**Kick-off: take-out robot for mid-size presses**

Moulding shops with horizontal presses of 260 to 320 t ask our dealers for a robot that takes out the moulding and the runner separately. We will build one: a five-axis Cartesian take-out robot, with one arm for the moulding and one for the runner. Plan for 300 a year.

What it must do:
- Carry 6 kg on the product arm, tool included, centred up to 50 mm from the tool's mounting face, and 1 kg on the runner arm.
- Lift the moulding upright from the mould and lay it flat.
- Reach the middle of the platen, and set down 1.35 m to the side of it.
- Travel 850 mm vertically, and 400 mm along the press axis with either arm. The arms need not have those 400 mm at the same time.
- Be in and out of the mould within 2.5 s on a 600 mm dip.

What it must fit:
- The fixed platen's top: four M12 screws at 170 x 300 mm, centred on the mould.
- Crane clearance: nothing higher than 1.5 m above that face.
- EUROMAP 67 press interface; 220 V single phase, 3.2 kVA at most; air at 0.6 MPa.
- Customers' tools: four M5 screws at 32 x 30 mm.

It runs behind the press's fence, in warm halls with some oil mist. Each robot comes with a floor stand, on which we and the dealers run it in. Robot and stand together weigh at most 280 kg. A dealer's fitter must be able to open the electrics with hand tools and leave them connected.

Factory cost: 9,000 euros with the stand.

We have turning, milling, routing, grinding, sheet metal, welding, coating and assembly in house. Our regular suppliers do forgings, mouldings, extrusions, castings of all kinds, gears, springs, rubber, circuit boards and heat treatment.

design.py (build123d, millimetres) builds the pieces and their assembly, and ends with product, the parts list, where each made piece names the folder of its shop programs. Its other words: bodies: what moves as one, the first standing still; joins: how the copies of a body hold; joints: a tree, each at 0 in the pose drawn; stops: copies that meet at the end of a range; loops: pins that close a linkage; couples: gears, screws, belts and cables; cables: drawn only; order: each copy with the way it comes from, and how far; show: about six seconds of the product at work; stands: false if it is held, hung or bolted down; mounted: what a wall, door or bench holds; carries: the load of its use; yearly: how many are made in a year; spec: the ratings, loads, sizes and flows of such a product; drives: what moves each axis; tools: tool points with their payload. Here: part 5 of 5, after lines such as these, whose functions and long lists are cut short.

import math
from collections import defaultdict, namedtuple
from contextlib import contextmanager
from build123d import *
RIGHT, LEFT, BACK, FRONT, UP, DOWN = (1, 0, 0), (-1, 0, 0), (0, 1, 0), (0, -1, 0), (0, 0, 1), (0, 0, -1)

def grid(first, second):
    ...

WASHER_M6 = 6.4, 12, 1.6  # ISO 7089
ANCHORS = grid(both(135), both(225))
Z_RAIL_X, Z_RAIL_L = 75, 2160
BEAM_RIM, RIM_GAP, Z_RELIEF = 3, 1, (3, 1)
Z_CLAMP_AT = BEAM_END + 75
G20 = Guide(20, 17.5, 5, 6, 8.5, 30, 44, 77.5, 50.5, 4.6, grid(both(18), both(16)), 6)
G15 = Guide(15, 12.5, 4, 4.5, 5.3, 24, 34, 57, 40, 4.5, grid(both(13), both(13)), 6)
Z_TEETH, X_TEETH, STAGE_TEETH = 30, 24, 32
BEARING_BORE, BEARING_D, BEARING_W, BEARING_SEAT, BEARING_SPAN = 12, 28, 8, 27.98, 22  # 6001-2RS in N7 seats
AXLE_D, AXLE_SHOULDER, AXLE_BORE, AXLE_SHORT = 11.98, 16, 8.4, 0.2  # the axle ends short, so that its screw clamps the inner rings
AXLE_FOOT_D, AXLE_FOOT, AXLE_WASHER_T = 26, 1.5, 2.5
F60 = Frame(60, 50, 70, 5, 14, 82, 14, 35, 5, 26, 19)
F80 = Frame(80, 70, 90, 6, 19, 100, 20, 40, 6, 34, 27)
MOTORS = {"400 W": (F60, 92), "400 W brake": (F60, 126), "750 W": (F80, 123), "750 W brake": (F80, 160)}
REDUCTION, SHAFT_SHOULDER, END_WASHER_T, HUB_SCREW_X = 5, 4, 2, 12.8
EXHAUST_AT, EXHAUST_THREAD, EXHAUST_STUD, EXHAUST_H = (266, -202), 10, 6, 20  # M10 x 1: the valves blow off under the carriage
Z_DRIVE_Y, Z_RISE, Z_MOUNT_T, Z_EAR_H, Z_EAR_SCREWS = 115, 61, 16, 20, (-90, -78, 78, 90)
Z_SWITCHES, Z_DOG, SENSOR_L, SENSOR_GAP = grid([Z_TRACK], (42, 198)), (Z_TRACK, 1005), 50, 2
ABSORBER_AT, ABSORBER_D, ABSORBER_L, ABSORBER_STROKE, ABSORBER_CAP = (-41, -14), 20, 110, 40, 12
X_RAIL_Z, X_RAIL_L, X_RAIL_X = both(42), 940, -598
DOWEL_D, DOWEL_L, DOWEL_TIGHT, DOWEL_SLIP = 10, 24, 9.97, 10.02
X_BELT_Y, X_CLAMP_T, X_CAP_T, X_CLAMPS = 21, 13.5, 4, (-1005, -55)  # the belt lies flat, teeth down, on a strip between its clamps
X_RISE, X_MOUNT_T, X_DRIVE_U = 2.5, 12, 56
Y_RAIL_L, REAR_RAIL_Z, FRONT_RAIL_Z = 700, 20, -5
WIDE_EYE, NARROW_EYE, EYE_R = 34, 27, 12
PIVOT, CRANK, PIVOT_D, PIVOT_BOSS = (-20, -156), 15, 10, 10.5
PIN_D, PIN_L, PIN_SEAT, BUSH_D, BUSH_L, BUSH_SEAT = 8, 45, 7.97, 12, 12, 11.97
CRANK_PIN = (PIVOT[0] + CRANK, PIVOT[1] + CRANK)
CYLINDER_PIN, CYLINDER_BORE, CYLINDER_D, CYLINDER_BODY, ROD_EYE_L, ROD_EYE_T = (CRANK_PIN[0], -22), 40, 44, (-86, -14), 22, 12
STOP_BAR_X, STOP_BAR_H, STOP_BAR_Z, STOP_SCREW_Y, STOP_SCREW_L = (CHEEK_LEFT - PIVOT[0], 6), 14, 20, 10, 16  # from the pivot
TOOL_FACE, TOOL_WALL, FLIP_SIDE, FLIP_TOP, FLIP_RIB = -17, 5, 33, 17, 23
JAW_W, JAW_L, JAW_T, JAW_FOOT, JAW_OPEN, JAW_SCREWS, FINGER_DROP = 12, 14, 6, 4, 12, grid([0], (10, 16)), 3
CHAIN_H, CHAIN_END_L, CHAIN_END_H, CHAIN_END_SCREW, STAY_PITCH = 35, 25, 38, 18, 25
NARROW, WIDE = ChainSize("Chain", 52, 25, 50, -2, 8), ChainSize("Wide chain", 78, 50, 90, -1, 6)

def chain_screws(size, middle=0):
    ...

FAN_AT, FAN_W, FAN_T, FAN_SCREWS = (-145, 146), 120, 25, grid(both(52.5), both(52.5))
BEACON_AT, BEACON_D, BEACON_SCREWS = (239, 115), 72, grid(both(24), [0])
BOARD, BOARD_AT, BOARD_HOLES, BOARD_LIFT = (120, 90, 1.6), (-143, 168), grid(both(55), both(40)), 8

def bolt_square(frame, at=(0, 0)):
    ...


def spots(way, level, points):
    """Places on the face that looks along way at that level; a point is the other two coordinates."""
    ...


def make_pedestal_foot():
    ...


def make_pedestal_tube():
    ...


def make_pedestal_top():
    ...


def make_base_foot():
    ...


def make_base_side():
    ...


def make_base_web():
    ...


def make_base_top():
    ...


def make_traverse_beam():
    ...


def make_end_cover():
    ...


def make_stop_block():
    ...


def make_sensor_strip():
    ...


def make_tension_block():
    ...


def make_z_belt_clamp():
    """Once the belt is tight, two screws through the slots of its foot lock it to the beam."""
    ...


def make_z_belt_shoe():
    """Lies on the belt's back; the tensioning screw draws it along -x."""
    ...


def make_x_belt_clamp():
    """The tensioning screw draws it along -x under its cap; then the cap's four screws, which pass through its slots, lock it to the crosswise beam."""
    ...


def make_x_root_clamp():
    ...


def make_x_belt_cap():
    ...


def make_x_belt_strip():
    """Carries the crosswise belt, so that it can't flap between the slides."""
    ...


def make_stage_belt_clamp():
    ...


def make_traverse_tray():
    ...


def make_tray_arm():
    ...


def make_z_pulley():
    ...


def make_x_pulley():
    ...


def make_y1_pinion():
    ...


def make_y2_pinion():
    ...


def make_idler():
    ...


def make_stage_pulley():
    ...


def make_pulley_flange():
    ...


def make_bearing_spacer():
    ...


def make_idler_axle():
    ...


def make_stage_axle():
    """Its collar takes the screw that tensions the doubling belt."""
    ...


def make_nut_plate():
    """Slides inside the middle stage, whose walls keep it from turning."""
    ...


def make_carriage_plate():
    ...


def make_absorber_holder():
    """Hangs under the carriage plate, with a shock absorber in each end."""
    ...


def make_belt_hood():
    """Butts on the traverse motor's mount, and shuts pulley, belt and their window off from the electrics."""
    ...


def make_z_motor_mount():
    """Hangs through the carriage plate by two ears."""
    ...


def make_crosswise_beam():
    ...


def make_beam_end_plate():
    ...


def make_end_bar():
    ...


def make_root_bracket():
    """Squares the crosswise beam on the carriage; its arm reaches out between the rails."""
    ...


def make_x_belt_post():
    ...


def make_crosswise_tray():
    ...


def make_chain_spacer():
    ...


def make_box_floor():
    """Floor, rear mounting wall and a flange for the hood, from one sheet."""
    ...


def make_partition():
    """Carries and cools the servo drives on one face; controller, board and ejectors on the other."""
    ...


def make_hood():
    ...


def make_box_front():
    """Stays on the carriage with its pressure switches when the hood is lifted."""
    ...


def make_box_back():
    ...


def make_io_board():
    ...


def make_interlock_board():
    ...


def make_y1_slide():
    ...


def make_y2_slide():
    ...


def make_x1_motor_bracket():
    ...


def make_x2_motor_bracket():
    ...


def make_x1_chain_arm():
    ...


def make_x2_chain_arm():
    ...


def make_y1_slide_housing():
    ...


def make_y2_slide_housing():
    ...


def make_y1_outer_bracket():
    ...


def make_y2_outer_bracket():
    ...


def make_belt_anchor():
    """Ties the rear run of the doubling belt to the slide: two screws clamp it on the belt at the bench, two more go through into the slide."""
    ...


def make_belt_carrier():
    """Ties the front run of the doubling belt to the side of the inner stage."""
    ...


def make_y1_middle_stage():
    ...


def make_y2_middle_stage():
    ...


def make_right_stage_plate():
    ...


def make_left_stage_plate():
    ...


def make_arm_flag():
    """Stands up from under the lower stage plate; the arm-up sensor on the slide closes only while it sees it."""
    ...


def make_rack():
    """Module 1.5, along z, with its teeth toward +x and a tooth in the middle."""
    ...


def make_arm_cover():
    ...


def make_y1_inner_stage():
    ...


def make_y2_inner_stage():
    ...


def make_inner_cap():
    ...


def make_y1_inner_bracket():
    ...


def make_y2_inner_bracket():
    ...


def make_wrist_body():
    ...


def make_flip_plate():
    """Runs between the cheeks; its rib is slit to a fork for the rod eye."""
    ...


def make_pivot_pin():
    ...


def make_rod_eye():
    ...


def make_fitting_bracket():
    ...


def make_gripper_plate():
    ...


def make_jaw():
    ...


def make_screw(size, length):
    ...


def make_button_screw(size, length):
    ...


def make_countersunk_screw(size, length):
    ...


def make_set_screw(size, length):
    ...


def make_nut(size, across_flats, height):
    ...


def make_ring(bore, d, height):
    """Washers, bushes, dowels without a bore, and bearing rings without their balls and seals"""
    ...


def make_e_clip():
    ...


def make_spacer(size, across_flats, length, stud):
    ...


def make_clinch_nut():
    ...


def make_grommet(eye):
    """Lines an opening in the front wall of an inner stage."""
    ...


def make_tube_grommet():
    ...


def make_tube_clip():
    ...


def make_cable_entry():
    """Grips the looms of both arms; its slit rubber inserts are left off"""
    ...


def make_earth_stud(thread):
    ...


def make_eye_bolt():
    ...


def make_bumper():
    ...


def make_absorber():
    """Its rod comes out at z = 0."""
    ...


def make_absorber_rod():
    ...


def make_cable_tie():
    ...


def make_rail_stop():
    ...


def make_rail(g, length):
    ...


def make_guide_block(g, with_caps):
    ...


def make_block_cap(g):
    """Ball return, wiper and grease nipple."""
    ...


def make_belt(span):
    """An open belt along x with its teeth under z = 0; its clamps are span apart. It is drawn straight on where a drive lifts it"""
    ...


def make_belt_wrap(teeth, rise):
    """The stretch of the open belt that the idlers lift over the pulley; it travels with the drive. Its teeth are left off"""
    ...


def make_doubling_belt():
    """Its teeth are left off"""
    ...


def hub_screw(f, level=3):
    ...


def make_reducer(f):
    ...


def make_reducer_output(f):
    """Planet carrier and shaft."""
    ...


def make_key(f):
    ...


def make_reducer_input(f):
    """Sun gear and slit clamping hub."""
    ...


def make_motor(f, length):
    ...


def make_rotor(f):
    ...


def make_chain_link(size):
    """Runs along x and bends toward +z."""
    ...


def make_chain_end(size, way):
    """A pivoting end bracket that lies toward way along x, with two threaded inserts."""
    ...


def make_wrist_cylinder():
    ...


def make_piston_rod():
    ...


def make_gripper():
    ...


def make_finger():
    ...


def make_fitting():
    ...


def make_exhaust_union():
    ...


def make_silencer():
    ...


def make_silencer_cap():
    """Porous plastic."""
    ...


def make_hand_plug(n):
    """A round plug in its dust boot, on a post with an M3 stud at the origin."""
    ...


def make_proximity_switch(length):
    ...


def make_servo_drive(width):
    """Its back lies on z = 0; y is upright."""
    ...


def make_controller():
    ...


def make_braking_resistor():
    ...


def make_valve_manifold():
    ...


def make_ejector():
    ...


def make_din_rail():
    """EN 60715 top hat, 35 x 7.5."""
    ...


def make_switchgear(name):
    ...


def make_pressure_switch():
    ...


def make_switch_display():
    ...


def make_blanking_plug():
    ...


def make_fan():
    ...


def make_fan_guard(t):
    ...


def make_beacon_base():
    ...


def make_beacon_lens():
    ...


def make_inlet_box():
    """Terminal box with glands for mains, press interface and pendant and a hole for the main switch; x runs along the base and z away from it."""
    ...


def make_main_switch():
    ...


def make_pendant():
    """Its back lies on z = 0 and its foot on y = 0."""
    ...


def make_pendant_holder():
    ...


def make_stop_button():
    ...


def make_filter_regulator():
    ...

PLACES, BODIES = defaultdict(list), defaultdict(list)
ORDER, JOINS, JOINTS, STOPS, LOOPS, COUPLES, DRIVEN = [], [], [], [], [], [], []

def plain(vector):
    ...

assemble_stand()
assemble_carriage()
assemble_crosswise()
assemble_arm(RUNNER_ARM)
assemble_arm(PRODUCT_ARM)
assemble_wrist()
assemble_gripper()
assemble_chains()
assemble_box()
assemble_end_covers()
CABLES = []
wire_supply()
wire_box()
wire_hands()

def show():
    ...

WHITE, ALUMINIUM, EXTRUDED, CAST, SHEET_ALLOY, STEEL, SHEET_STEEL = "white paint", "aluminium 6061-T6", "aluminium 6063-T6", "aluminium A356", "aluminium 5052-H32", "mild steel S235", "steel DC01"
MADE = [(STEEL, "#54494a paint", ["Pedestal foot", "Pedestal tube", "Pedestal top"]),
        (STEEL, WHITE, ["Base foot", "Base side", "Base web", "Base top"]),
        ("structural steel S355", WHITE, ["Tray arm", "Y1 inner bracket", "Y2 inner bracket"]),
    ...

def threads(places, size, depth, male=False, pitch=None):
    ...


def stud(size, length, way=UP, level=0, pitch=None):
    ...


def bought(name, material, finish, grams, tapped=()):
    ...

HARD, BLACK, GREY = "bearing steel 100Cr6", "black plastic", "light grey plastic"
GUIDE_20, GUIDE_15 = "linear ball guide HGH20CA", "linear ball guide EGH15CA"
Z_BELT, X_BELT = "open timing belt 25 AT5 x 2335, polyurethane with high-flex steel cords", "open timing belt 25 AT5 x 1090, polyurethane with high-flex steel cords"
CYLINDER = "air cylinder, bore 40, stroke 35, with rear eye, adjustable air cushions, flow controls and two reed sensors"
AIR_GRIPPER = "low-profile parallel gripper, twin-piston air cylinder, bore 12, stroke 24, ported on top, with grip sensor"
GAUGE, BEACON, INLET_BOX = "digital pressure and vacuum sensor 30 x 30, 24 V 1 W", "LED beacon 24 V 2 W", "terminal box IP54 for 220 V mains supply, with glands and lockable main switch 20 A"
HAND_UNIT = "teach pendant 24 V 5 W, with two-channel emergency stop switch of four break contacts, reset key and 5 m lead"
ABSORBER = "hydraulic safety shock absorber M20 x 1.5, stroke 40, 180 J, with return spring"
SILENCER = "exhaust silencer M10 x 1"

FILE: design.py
BOUGHT = {
    "Floor anchor": bought("wedge anchor M12, the part above the floor", STEEL, "brass", 50, stud(12, 45, level=60)),  # it goes 80 into the concrete
    "Washer M12": {"bought": "ISO7089 M12", "finish": "brass"}, "Nut M12": {"bought": "ISO4032 M12", "finish": "brass"},
    "Washer M6": {"bought": "ISO7089 M6"}, "Thin nut M6": {"bought": "ISO4035 M6"}, "Clinch nut M4": {"bought": "CLINCH M4"}, "Lock nut M12": {"bought": "ISO4035 M12x1"},
    "Axle washer": bought("hardened washer 8.4 x 17 x 2.5", "steel C45", "blackened steel", 3.4),
    "Dowel 10x24": {"bought": "ISO2338 10x24"}, "Dowel 8x45": {"bought": "ISO2338 8x45"}, "E-clip": {"bought": "DIN6799 8"},
    "Bearing inner ring": {"bought": "BEARING 6001"}, "Bearing outer ring": {"bought": "BEARING 6001"},
    "Bush": bought("plain bush 10 x 12 x 12", "sintered bronze", "bronze", 3),
    "Earth stud": bought("earth stud M4 with ring lug and serrated lock washer", "brass C360", "brass", 4, stud(4, 4)),
    "Weld stud": bought("earth weld stud M4 with nut and blade terminal", STEEL, "zinc steel", 3),
    "Eye bolt": bought("lifting eye bolt DIN 580 M8", STEEL, "blackened steel", 50, stud(8, 13)),
    "Board spacer": bought("hexagon spacer M3 x 8", "brass C360", "brass", 1.5, stud(3, 4) + threads(spots(UP, BOARD_LIFT, [(0, 0)]), 3, 6)),
    "Cover spacer": bought("self-adhesive spacer washer 5.3 x 10 x 3", "PA6", "white plastic", 0.2),
    "Bumper": bought("urethane bumper 16 x 15 with M5 stud", "TPU", "black rubber", 6, stud(5, 8)),
    "Orange bumper": bought("hard urethane bumper 16 x 15 with M5 stud", "TPU", "#c8642c plastic", 6, stud(5, 8)),
    "Shock absorber": bought(ABSORBER, "steel C45", "blackened steel", 200, stud(ABSORBER_D, ABSORBER_L, pitch=1.5)), "Absorber rod": bought(ABSORBER, "steel C45", "blackened steel", 45),
    "Absorber nut": bought("lock nut M20 x 1.5, 24 across flats, 6 high", STEEL, "blackened steel", 9, threads(spots(UP, 6, [(0, 0)]), ABSORBER_D, 6, pitch=1.5)),
    "Cable tie": bought("cable tie 3 x 100", "PA6", "white plastic", 0.3),
    "Upper grommet": bought("oblong grommet 34 x 56", "rubber EPDM", "white rubber", 1.2), "Lower grommet": bought("oblong grommet 27 x 56", "rubber EPDM", "white rubber", 1.1),
    "Tube clip": bought("cable clamp for a bundle of 19 x 15", "PA6", BLACK, 4),
    "Tube grommet": bought("round grommet 9 x 13, for a 5 mm wall", "rubber EPDM", "black rubber", 0.8),
    "Cable entry": bought("split cable gland frame with grommets and strain relief", "PA6 V0", GREY, 105),
    "Rail stop": bought("urethane stop 20 x 12", "TPU", "#b04048 plastic", 4),
    "Z rail": bought(GUIDE_20, HARD, "steel", 4500), "Z block": bought(GUIDE_20, HARD, "steel", 270, threads(spots(UP, G20.height, G20.holes), 5, G20.thread)), "Z block cap": bought(GUIDE_20, "acetal (POM)", "#1c3f86 plastic", 15),
    "X rail": bought(GUIDE_15, HARD, "steel", 1170), "Y rail": bought(GUIDE_15, HARD, "steel", 870), "Guide block": bought(GUIDE_15, HARD, "steel", 150, threads(spots(UP, G15.height, G15.holes), 4, G15.thread)),
    "Z belt": bought(Z_BELT, "TPU", "black rubber", 170), "Z belt wrap": bought(Z_BELT, "TPU", "black rubber", 15),
    "X belt": bought(X_BELT, "TPU", "#45454a plastic", 82), "X belt wrap": bought(X_BELT, "TPU", "#45454a plastic", 8),
    "Doubling belt": bought("endless timing belt 25 AT5 x 1550, polyurethane with steel cords", "TPU", "black rubber", 120),
    "Wrist cylinder": bought(CYLINDER, ALUMINIUM, "#8fa398 paint", 190), "Piston rod": bought(CYLINDER, "steel C45", "chrome", 110, stud(8, 9, level=CRANK_PIN[1] + ROD_EYE_L - CYLINDER_PIN[1])),
    "Gripper": bought(AIR_GRIPPER, ALUMINIUM, "#a4a8aa paint", 125), "Finger": bought(AIR_GRIPPER, "stainless steel 420", "steel", 13, threads(spots(DOWN, -FINGER_DROP, JAW_SCREWS), 3, 6)),
    "Push-in fitting": bought("bulkhead push-in fitting M6 with a barb, for 6 mm tube", "brass C360", "brass", 10, stud(6, 6)),
    "Exhaust union": bought("push-in fitting M10 x 1, for 8 mm tube", "brass C360", "chrome", 22, stud(EXHAUST_THREAD, EXHAUST_STUD, pitch=1)),
    "Silencer": bought(SILENCER, "brass C360", "chrome", 10, stud(EXHAUST_THREAD, EXHAUST_STUD, pitch=1)), "Silencer cap": bought(SILENCER, "HDPE", "#a03040 plastic", 1.3),
    "Tool plug": bought("round plug, 6 poles, in a dust boot", "PVC", "#a4a8aa plastic", 35, stud(3, 5, FRONT)),
    "Gripper plug": bought("round plug, 4 poles, in a dust boot", "PVC", "#a4a8aa plastic", 35, stud(3, 5, FRONT)),
    "Proximity switch": bought("inductive sensor M12 x 50, range 4 mm, normally open, 24 V 0.2 W", "brass C360", "chrome", 27, stud(12, 38, level=SENSOR_L, pitch=1)),
    "Short proximity switch": bought("inductive sensor M12 x 28, range 4 mm, normally open, 24 V 0.2 W", "brass C360", "chrome", 16, stud(12, 28, level=28, pitch=1)),
    "Servo drive 750 W": bought("servo drive 220 V 750 W, 5.5 A, 17 A peak, with DC link terminals, chopper, dynamic brake and safe torque off", "PC-ABS V0", "dark grey plastic", 1000),
    "Servo drive 400 W": bought("servo drive 220 V 400 W, 2.8 A, 10 A peak, with DC link terminals, dynamic brake and safe torque off", "PC-ABS V0", "dark grey plastic", 780),
    "Controller": bought("five-axis motion controller 24 V 10 W", SHEET_STEEL, "dark grey paint", 400),
    "Braking resistor": bought("braking resistor 40 ohm 200 W, aluminium clad", ALUMINIUM, "aluminium", 580),
    "Valve manifold": bought("manifold with two 5/2 and three 3/2 solenoid valves 24 V 2.5 W", ALUMINIUM, "aluminium", 600),
    "Vacuum ejector": bought("vacuum ejector, -80 kPa, with suction filter and silencer", ALUMINIUM, "aluminium", 60),
    "Top-hat rail": bought("top-hat rail 35 x 7.5 x 215", SHEET_STEEL, "zinc steel", 78),
    "Power supply": bought("power supply 220 V to 24 V 120 W", "PC V0", "aluminium", 600), "Contactor": bought("contactor 18 A with mirror contact, coil 24 V 3 W", "PA6 V0", GREY, 380),
    "Mains filter": bought("mains filter 250 V 20 A", "PA6 V0", "zinc steel", 350), "Breaker": bought("circuit breaker, two poles, C16", "PA6 V0", "white plastic", 220),
    "Earth terminal": bought("earth and distribution terminal block", "PA6 V0", "green plastic", 50),
    "Safety relay": bought("safety relay 24 V 3 W, two channels, monitored reset, instant and delayed contacts", "PA6 V0", "yellow plastic", 220),
    "Pressure switch": bought(GAUGE, "ABS", "#9a9c9c plastic", 38), "Switch display": bought(GAUGE, "acrylic", BLACK, 0.4),
    "Blanking plug": bought("blanking plug 22", "PA6", "white plastic", 1.4),
    "Fan": bought("fan 120 x 25, 24 V 4 W", "PBT-GF30", BLACK, 170, threads(spots(UP, 0, FAN_SCREWS), 4, FAN_T)),
    "Fan guard": bought("finger grille 120 with filter mat", "ABS", BLACK, 60), "Inner fan guard": bought("flat finger grille 120", SHEET_STEEL, "zinc steel", 65),
    "Beacon base": bought(BEACON, "ABS", "#4a1014 plastic", 70, threads(spots(DOWN, 0, BEACON_SCREWS), 4, 12)), "Beacon lens": bought(BEACON, "PC", "#c41e2c plastic", 42),
    "Inlet box": bought(INLET_BOX, "ABS V0", GREY, 450), "Main switch": bought(INLET_BOX, "PA6 V0", "red plastic", 60),
    "Pendant": bought(HAND_UNIT, "ABS", "dark grey plastic", 800), "Stop button": bought(HAND_UNIT, "PA6", "red plastic", 50), "Pendant holder": bought("wall holder for a teach pendant", "ABS", "dark grey plastic", 140),
    "Filter regulator": bought("air filter regulator G1/4, 0.8 MPa", ALUMINIUM, "dark grey paint", 380),
}
for f, grams in (F60, (720, 220, 110)), (F80, (1500, 650, 130)):
    reducer = f"planetary reducer {f.flange}, {REDUCTION}:1"
    BOUGHT |= {f"Reducer {f.flange}": bought(reducer, "steel C45", "#9a9c9e paint", grams[0], threads(spots(DOWN, 0, bolt_square(f)) + spots(UP, f.length, bolt_square(f)), f.screw, 12)),
               f"Reducer {f.flange} output": bought(reducer, "alloy steel 42CrMo4", "steel", grams[1], threads(spots(DOWN, -f.shaft_l, [(0, 0)]), f.screw, 14)),
               f"Reducer {f.flange} input": bought(reducer, "alloy steel 42CrMo4", "steel", grams[2], threads(hub_screw(f, -0.5), 4, 10)),
               f"Key {f.key}": bought(f"parallel key DIN 6885 A {f.key} x {f.key} x {f.shaft_l - 10}", "steel C45", "steel", 3 * f.key - 10),
               f"End washer {f.washer}": bought(f"shaft end washer M{f.screw}, {f.washer} x {END_WASHER_T}", STEEL, "zinc steel", 4 * f.screw - 16)}
for motor, grams, rating in zip(MOTORS, ((900, 250), (1250, 250), (1750, 500), (2350, 500)), ("1.27 N m", "1.27 N m, brake 24 V", "2.39 N m", "2.39 N m, brake 24 V")):
    name = f"AC servo motor 220 V {motor[:5]}, 3000 rpm, {rating}, absolute encoder 20 bit"
    BOUGHT |= {f"Motor {motor}": bought(name, ALUMINIUM, "black paint", grams[0]), f"Rotor {motor}": bought(name, "steel C45", "steel", grams[1])}
for size in NARROW, WIDE:
    name = f"energy chain 30 x {size.width - 12}, pitch {size.pitch}, R {size.radius}"
    BOUGHT[f"{size.name} link"] = bought(name, "PA6-GF30", "#30343a plastic", 18 * size.pitch // STAY_PITCH)
    for end, way in ("fixed", -1), ("moving", 1):
        BOUGHT[f"{size.name} {end} end"] = bought(name, "PA6-GF30", "#30343a plastic", 35, threads(spots(UP, CHAIN_END_H / 2, grid([way * CHAIN_END_SCREW], chain_screws(size))), 4, CHAIN_END_H))
for piece in PLACES:
    kind, _, size = piece.rpartition(" ")
    if standard := {"Screw": "ISO4762", "Rail screw": "ISO4762", "Button screw": "ISO7380", "Countersunk screw": "ISO10642", "Set screw": "ISO4026"}.get(kind):
        BOUGHT[piece] = {"bought": f"{standard} {size}", "finish": "zinc steel" if kind == "Rail screw" else "blackened steel"}


def copies(piece, shape):
    return [place * shape for place in PLACES[piece]]


if __name__ == "__main__":
    assembly = Compound(children=[
        *copies("Pedestal foot", make_pedestal_foot()),  # Pedestal foot
        *copies("Pedestal tube", make_pedestal_tube()),  # Pedestal tube
        *copies("Pedestal top", make_pedestal_top()),  # Pedestal top
        *copies("Base foot", make_base_foot()),  # Base foot
        *copies("Base web", make_base_web()),  # Base web
        *copies("Base side", make_base_side()),  # Base side
        *copies("Base top", make_base_top()),  # Base top
        *copies("Traverse beam", make_traverse_beam()),  # Traverse beam
        *copies("Tray arm", make_tray_arm()),  # Tray arm
        *copies("Traverse tray", make_traverse_tray()),  # Traverse tray
        *copies("Carriage plate", make_carriage_plate()),  # Carriage plate
        *copies("Crosswise beam", make_crosswise_beam()),  # Crosswise beam
        *copies("Root bracket", make_root_bracket()),  # Root bracket
        *copies("Z motor mount", make_z_motor_mount()),  # Z motor mount
        *copies("Z pulley", make_z_pulley()),  # Z pulley
        *copies("Idler", make_idler()),  # Idler
        *copies("Bearing spacer", make_bearing_spacer()),  # Bearing spacer
        *copies("Idler axle", make_idler_axle()),  # Idler axle
        *copies("Z belt clamp", make_z_belt_clamp()),  # Z belt clamp
        *copies("Z belt shoe", make_z_belt_shoe()),  # Z belt shoe
        *copies("Tension block", make_tension_block()),  # Tension block
        *copies("Stop block", make_stop_block()),  # Stop block
        *copies("Y2 slide", make_y2_slide()),  # Y2 slide
        *copies("X1 motor bracket", make_x1_motor_bracket()),  # X1 motor bracket
        *copies("X2 motor bracket", make_x2_motor_bracket()),  # X2 motor bracket
        *copies("X pulley", make_x_pulley()),  # X pulley
        *copies("Y1 slide", make_y1_slide()),  # Y1 slide
        *copies("End bar", make_end_bar()),  # End bar
        *copies("Beam end plate", make_beam_end_plate()),  # Beam end plate
        *copies("X belt clamp", make_x_belt_clamp()),  # X belt clamp
        *copies("X root clamp", make_x_root_clamp()),  # X root clamp
        *copies("X belt cap", make_x_belt_cap()),  # X belt cap
        *copies("X belt strip", make_x_belt_strip()),  # X belt strip
        *copies("X belt post", make_x_belt_post()),  # X belt post
        *copies("Crosswise tray", make_crosswise_tray()),  # Crosswise tray
        *copies("Y2 middle stage", make_y2_middle_stage()),  # Y2 middle stage
        *copies("Nut plate", make_nut_plate()),  # Nut plate
        *copies("Stage pulley", make_stage_pulley()),  # Stage pulley
        *copies("Pulley flange", make_pulley_flange()),  # Pulley flange

        *copies("Stage axle", make_stage_axle()),  # Stage axle
        *copies("Stage belt clamp", make_stage_belt_clamp()),  # Stage belt clamp
        *copies("Rack", make_rack()),  # Rack
        *copies("Right stage plate", make_right_stage_plate()),  # Right stage plate
        *copies("Left stage plate", make_left_stage_plate()),  # Left stage plate
        *copies("Y2 pinion", make_y2_pinion()),  # Y2 pinion
        *copies("Belt anchor", make_belt_anchor()),  # Belt anchor
        *copies("Y2 inner stage", make_y2_inner_stage()),  # Y2 inner stage
        *copies("Belt carrier", make_belt_carrier()),  # Belt carrier
        *copies("Inner cap", make_inner_cap()),  # Inner cap
        *copies("Y2 inner bracket", make_y2_inner_bracket()),  # Y2 inner bracket
        *copies("Arm cover", make_arm_cover()),  # Arm cover
        *copies("Y1 slide housing", make_y1_slide_housing()),  # Y1 slide housing
        *copies("Y2 slide housing", make_y2_slide_housing()),  # Y2 slide housing
        *copies("Y2 outer bracket", make_y2_outer_bracket()),  # Y2 outer bracket
        *copies("Y1 middle stage", make_y1_middle_stage()),  # Y1 middle stage
        *copies("Y1 pinion", make_y1_pinion()),  # Y1 pinion
        *copies("Y1 inner stage", make_y1_inner_stage()),  # Y1 inner stage
        *copies("Y1 inner bracket", make_y1_inner_bracket()),  # Y1 inner bracket
        *copies("Y1 outer bracket", make_y1_outer_bracket()),  # Y1 outer bracket
        *copies("Wrist body", make_wrist_body()),  # Wrist body
        *copies("Rod eye", make_rod_eye()),  # Rod eye
        *copies("Flip plate", make_flip_plate()),  # Flip plate
        *copies("Pivot pin", make_pivot_pin()),  # Pivot pin
        *copies("Fitting bracket", make_fitting_bracket()),  # Fitting bracket
        *copies("Gripper plate", make_gripper_plate()),  # Gripper plate
        *copies("Jaw", make_jaw()),  # Jaw
        *copies("Box floor", make_box_floor()),  # Box floor
        *copies("Chain spacer", make_chain_spacer()),  # Chain spacer
        *copies("X1 chain arm", make_x1_chain_arm()),  # X1 chain arm
        *copies("X2 chain arm", make_x2_chain_arm()),  # X2 chain arm
        *copies("Partition", make_partition()),  # Partition
        *copies("IO board", make_io_board()),  # IO board
        *copies("Box front", make_box_front()),  # Box front
        *copies("Hood", make_hood()),  # Hood
        *copies("Box back", make_box_back()),  # Box back
        *copies("End cover", make_end_cover()),  # End cover
        *copies("Cover spacer", make_ring(5.3, 10, BEAM_RIM)),  # Cover spacer
        *copies("Sensor strip", make_sensor_strip()),  # Sensor strip
        *copies("Absorber holder", make_absorber_holder()),  # Absorber holder
        *copies("Belt hood", make_belt_hood()),  # Belt hood
        *copies("Arm flag", make_arm_flag()),  # Arm flag
        *copies("Interlock board", make_interlock_board()),  # Interlock board
        *copies("Floor anchor", make_ring(0, 12, 60)),  # Floor anchor
        *copies("Washer M6", make_ring(*WASHER_M6)),  # Washer M6
        *copies("Washer M12", make_ring(13, 24, 2.5)),  # Washer M12
        *copies("Nut M12", make_nut(12, 18, 10.8)),  # Nut M12
        *copies("Inlet box", make_inlet_box()),  # Inlet box
        *copies("Stop button", make_stop_button()),  # Stop button
        *copies("Main switch", make_main_switch()),  # Main switch
        *copies("Pendant", make_pendant()),  # Pendant
        *copies("Pendant holder", make_pendant_holder()),  # Pendant holder
        *copies("Cable tie", make_cable_tie()),  # Cable tie
        *copies("Absorber rod", make_absorber_rod()),  # Absorber rod
        *copies("Shock absorber", make_absorber()),  # Shock absorber
        *copies("Absorber nut", make_nut(ABSORBER_D, 24, 6)),  # Absorber nut
        *copies("Filter regulator", make_filter_regulator()),  # Filter regulator
        *copies("Earth stud", make_earth_stud(4)),  # Earth stud
        *copies("Z rail", make_rail(G20, Z_RAIL_L)),  # Z rail
        *copies("Z block", make_guide_block(G20, False)),  # Z block
        *copies("Z block cap", make_block_cap(G20)),  # Z block cap
        *copies("Dowel 10x24", make_ring(0, DOWEL_D, DOWEL_L)),  # Dowel 10x24
        *copies("X rail", make_rail(G15, X_RAIL_L)),  # X rail
        *copies("Orange bumper", make_bumper()),  # Orange bumper
        *copies("Reducer 80", make_reducer(F80)),  # Reducer 80
        *copies("Reducer 80 output", make_reducer_output(F80)),  # Reducer 80 output
        *copies("Reducer 80 input", make_reducer_input(F80)),  # Reducer 80 input
        *copies("Motor 750 W", make_motor(*MOTORS["750 W"])),  # Motor 750 W
        *copies("Rotor 750 W", make_rotor(F80)),  # Rotor 750 W
        *copies("Key 6", make_key(F80)),  # Key 6
        *copies("End washer 27", make_ring(6.4, F80.washer, END_WASHER_T)),  # End washer 27
        *copies("Bearing outer ring", make_ring(17.7, BEARING_D, BEARING_W)),  # Bearing outer ring
        *copies("Bearing inner ring", make_ring(BEARING_BORE, 17.1, BEARING_W)),  # Bearing inner ring
        *copies("Axle washer", make_ring(AXLE_BORE, 17, AXLE_WASHER_T)),  # Axle washer
        *copies("Proximity switch", make_proximity_switch(SENSOR_L)),  # Proximity switch
        *copies("Lock nut M12", make_nut(12, 18, 6)),  # Lock nut M12
        *copies("Z belt", make_belt(-2 * Z_CLAMP_AT)),  # Z belt
        *copies("Z belt wrap", make_belt_wrap(Z_TEETH, Z_RISE)),  # Z belt wrap
        *copies("Thin nut M6", make_nut(6, 10, 3)),  # Thin nut M6
        *copies("Bumper", make_bumper()),  # Bumper
        *copies("Eye bolt", make_eye_bolt()),  # Eye bolt
        *copies("Guide block", make_guide_block(G15, True)),  # Guide block
        *copies("Short proximity switch", make_proximity_switch(28)),  # Short proximity switch
        *copies("Reducer 60", make_reducer(F60)),  # Reducer 60
        *copies("Reducer 60 output", make_reducer_output(F60)),  # Reducer 60 output
        *copies("Reducer 60 input", make_reducer_input(F60)),  # Reducer 60 input
        *copies("Motor 400 W brake", make_motor(*MOTORS["400 W brake"])),  # Motor 400 W brake
        *copies("Rotor 400 W brake", make_rotor(F60)),  # Rotor 400 W brake
        *copies("Motor 400 W", make_motor(*MOTORS["400 W"])),  # Motor 400 W
        *copies("Rotor 400 W", make_rotor(F60)),  # Rotor 400 W
        *copies("Key 5", make_key(F60)),  # Key 5
        *copies("End washer 19", make_ring(5.4, F60.washer, END_WASHER_T)),  # End washer 19
        *copies("Clinch nut M4", make_clinch_nut()),  # Clinch nut M4
        *copies("Tube clip", make_tube_clip()),  # Tube clip
        *copies("Motor 750 W brake", make_motor(*MOTORS["750 W brake"])),  # Motor 750 W brake
        *copies("Rotor 750 W brake", make_rotor(F80)),  # Rotor 750 W brake
        *copies("X belt", make_belt(X_CLAMPS[1] - X_CLAMPS[0])),  # X belt
        *copies("X belt wrap", make_belt_wrap(X_TEETH, X_RISE)),  # X belt wrap
        *copies("Y rail", make_rail(G15, Y_RAIL_L)),  # Y rail
        *copies("Rail stop", make_rail_stop()),  # Rail stop
        *copies("Doubling belt", make_doubling_belt()),  # Doubling belt
        *copies("Upper grommet", make_grommet(WIDE_EYE)),  # Upper grommet
        *copies("Lower grommet", make_grommet(NARROW_EYE)),  # Lower grommet
        *copies("Tube grommet", make_tube_grommet()),  # Tube grommet
        *copies("Wrist cylinder", make_wrist_cylinder()),  # Wrist cylinder
        *copies("Piston rod", make_piston_rod()),  # Piston rod
        *copies("Dowel 8x45", make_ring(0, PIN_D, PIN_L)),  # Dowel 8x45
        *copies("Bush", make_ring(PIVOT_D, BUSH_D, BUSH_L)),  # Bush
        *copies("E-clip", make_e_clip()),  # E-clip
        *copies("Push-in fitting", make_fitting()),  # Push-in fitting
        *copies("Tool plug", make_hand_plug(1)),  # Tool plug
        *copies("Gripper", make_gripper()),  # Gripper
        *copies("Finger", make_finger()),  # Finger
        *copies("Gripper plug", make_hand_plug(2)),  # Gripper plug
        *copies("Wide chain fixed end", make_chain_end(WIDE, -1)),  # Wide chain fixed end
        *copies("Wide chain moving end", make_chain_end(WIDE, 1)),  # Wide chain moving end
        *copies("Wide chain link", make_chain_link(WIDE)),  # Wide chain link
        *copies("Chain fixed end", make_chain_end(NARROW, -1)),  # Chain fixed end
        *copies("Chain moving end", make_chain_end(NARROW, 1)),  # Chain moving end
        *copies("Chain link", make_chain_link(NARROW)),  # Chain link
        *copies("Top-hat rail", make_din_rail()),  # Top-hat rail
        *copies("Safety relay", make_switchgear("Safety relay")),  # Safety relay
        *copies("Power supply", make_switchgear("Power supply")),  # Power supply
        *copies("Contactor", make_switchgear("Contactor")),  # Contactor
        *copies("Mains filter", make_switchgear("Mains filter")),  # Mains filter
        *copies("Breaker", make_switchgear("Breaker")),  # Breaker
        *copies("Earth terminal", make_switchgear("Earth terminal")),  # Earth terminal
        *copies("Braking resistor", make_braking_resistor()),  # Braking resistor
        *copies("Servo drive 750 W", make_servo_drive(50)),  # Servo drive 750 W
        *copies("Servo drive 400 W", make_servo_drive(40)),  # Servo drive 400 W
        *copies("Controller", make_controller()),  # Controller
        *copies("Vacuum ejector", make_ejector()),  # Vacuum ejector
        *copies("Board spacer", make_spacer(3, 5.5, BOARD_LIFT, 4)),  # Board spacer
        *copies("Valve manifold", make_valve_manifold()),  # Valve manifold
        *copies("Exhaust union", make_exhaust_union()),  # Exhaust union
        *copies("Silencer", make_silencer()),  # Silencer
        *copies("Silencer cap", make_silencer_cap()),  # Silencer cap
        *copies("Cable entry", make_cable_entry()),  # Cable entry
        *copies("Weld stud", make_earth_stud(0)),  # Weld stud
        *copies("Pressure switch", make_pressure_switch()),  # Pressure switch
        *copies("Switch display", make_switch_display()),  # Switch display
        *copies("Blanking plug", make_blanking_plug()),  # Blanking plug
        *copies("Fan", make_fan()),  # Fan
        *copies("Fan guard", make_fan_guard(8)),  # Fan guard
        *copies("Inner fan guard", make_fan_guard(1)),  # Inner fan guard
        *copies("Beacon base", make_beacon_base()),  # Beacon base
        *copies("Beacon lens", make_beacon_lens()),  # Beacon lens
        *copies("Button screw M4x6", make_button_screw(4, 6)),  # Button screw M4x6
        *copies("Button screw M4x8", make_button_screw(4, 8)),  # Button screw M4x8
        *copies("Button screw M4x10", make_button_screw(4, 10)),  # Button screw M4x10
        *copies("Button screw M4x12", make_button_screw(4, 12)),  # Button screw M4x12
        *copies("Button screw M4x16", make_button_screw(4, 16)),  # Button screw M4x16
        *copies("Button screw M4x25", make_button_screw(4, 25)),  # Button screw M4x25
        *copies("Button screw M4x30", make_button_screw(4, 30)),  # Button screw M4x30
        *copies("Button screw M5x8", make_button_screw(5, 8)),  # Button screw M5x8
        *copies("Button screw M5x12", make_button_screw(5, 12)),  # Button screw M5x12
        *copies("Button screw M6x12", make_button_screw(6, 12)),  # Button screw M6x12
        *copies("Button screw M8x40", make_button_screw(8, 40)),  # Button screw M8x40
        *copies("Button screw M8x50", make_button_screw(8, 50)),  # Button screw M8x50
        *copies("Set screw M6x16", make_set_screw(6, STOP_SCREW_L)),  # Set screw M6x16
        *copies("Countersunk screw M4x10", make_countersunk_screw(4, 10)),  # Countersunk screw M4x10
        *copies("Countersunk screw M4x12", make_countersunk_screw(4, 12)),  # Countersunk screw M4x12
        *copies("Countersunk screw M4x20", make_countersunk_screw(4, 20)),  # Countersunk screw M4x20
        *copies("Countersunk screw M8x30", make_countersunk_screw(8, 30)),  # Countersunk screw M8x30
        *copies("Rail screw M4x16", make_screw(4, 16)),  # Rail screw M4x16
        *copies("Rail screw M5x20", make_screw(5, 20)),  # Rail screw M5x20
        *copies("Screw M3x6", make_screw(3, 6)),  # Screw M3x6
        *copies("Screw M3x8", make_screw(3, 8)),  # Screw M3x8
        *copies("Screw M4x6", make_screw(4, 6)),  # Screw M4x6
        *copies("Screw M4x8", make_screw(4, 8)),  # Screw M4x8
        *copies("Screw M4x10", make_screw(4, 10)),  # Screw M4x10
        *copies("Screw M4x12", make_screw(4, 12)),  # Screw M4x12
        *copies("Screw M4x16", make_screw(4, 16)),  # Screw M4x16
        *copies("Screw M4x18", make_screw(4, 18)),  # Screw M4x18
        *copies("Screw M4x20", make_screw(4, 20)),  # Screw M4x20
        *copies("Screw M4x35", make_screw(4, 35)),  # Screw M4x35
        *copies("Screw M4x40", make_screw(4, 40)),  # Screw M4x40
        *copies("Screw M5x8", make_screw(5, 8)),  # Screw M5x8
        *copies("Screw M5x10", make_screw(5, 10)),  # Screw M5x10
        *copies("Screw M5x12", make_screw(5, 12)),  # Screw M5x12
        *copies("Screw M5x14", make_screw(5, 14)),  # Screw M5x14
        *copies("Screw M5x16", make_screw(5, 16)),  # Screw M5x16
        *copies("Screw M5x20", make_screw(5, 20)),  # Screw M5x20
        *copies("Screw M5x25", make_screw(5, 25)),  # Screw M5x25
        *copies("Screw M5x50", make_screw(5, 50)),  # Screw M5x50
        *copies("Screw M6x10", make_screw(6, 10)),  # Screw M6x10
        *copies("Screw M6x16", make_screw(6, 16)),  # Screw M6x16
        *copies("Screw M6x20", make_screw(6, 20)),  # Screw M6x20
        *copies("Screw M6x30", make_screw(6, 30)),  # Screw M6x30
        *copies("Screw M6x40", make_screw(6, 40)),  # Screw M6x40
        *copies("Screw M6x90", make_screw(6, 90)),  # Screw M6x90
        *copies("Screw M8x20", make_screw(8, 20)),  # Screw M8x20
        *copies("Screw M8x30", make_screw(8, 30)),  # Screw M8x30
        *copies("Screw M12x30", make_screw(12, 30)),  # Screw M12x30
    ])

product = {
    "name": "Five-axis take-out robot with two telescopic arms",
    "yearly": 300,
    "pieces": {name: {"folder": name.lower().replace(" ", "_"), "material": material, "finish": finish} for material, finish, names in MADE for name in names} | BOUGHT,
    "bodies": BODIES, "joins": JOINS, "joints": JOINTS, "stops": STOPS, "loops": LOOPS, "couples": COUPLES, "drives": DRIVEN, "cables": CABLES, "order": ORDER, "show": show(),
    "tools": [{"on": "Flip plate-1", "at": plain((PLACES["Flip plate"][0] * Pos(3, 0, TOOL_FACE)).position), "payload_kg": 6},  # tool and part, with their centre at most 50 from the tool face
              {"on": "Gripper-1", "at": plain((PLACES["Gripper"][0] * Pos(0, 0, -JAW_L)).position), "payload_kg": 1}],
    "carries": [{"on": ["Flip plate-1"], "newtons": 60}, {"on": ["Gripper-1"], "newtons": 10}],
    "stands": False, "mounted": ["Pedestal foot-1", *[f"Floor anchor-{k + 1}" for k in range(len(ANCHORS))]],
    "spec": {"grams": 247000, "volts": 220, "watts": 3200},
}
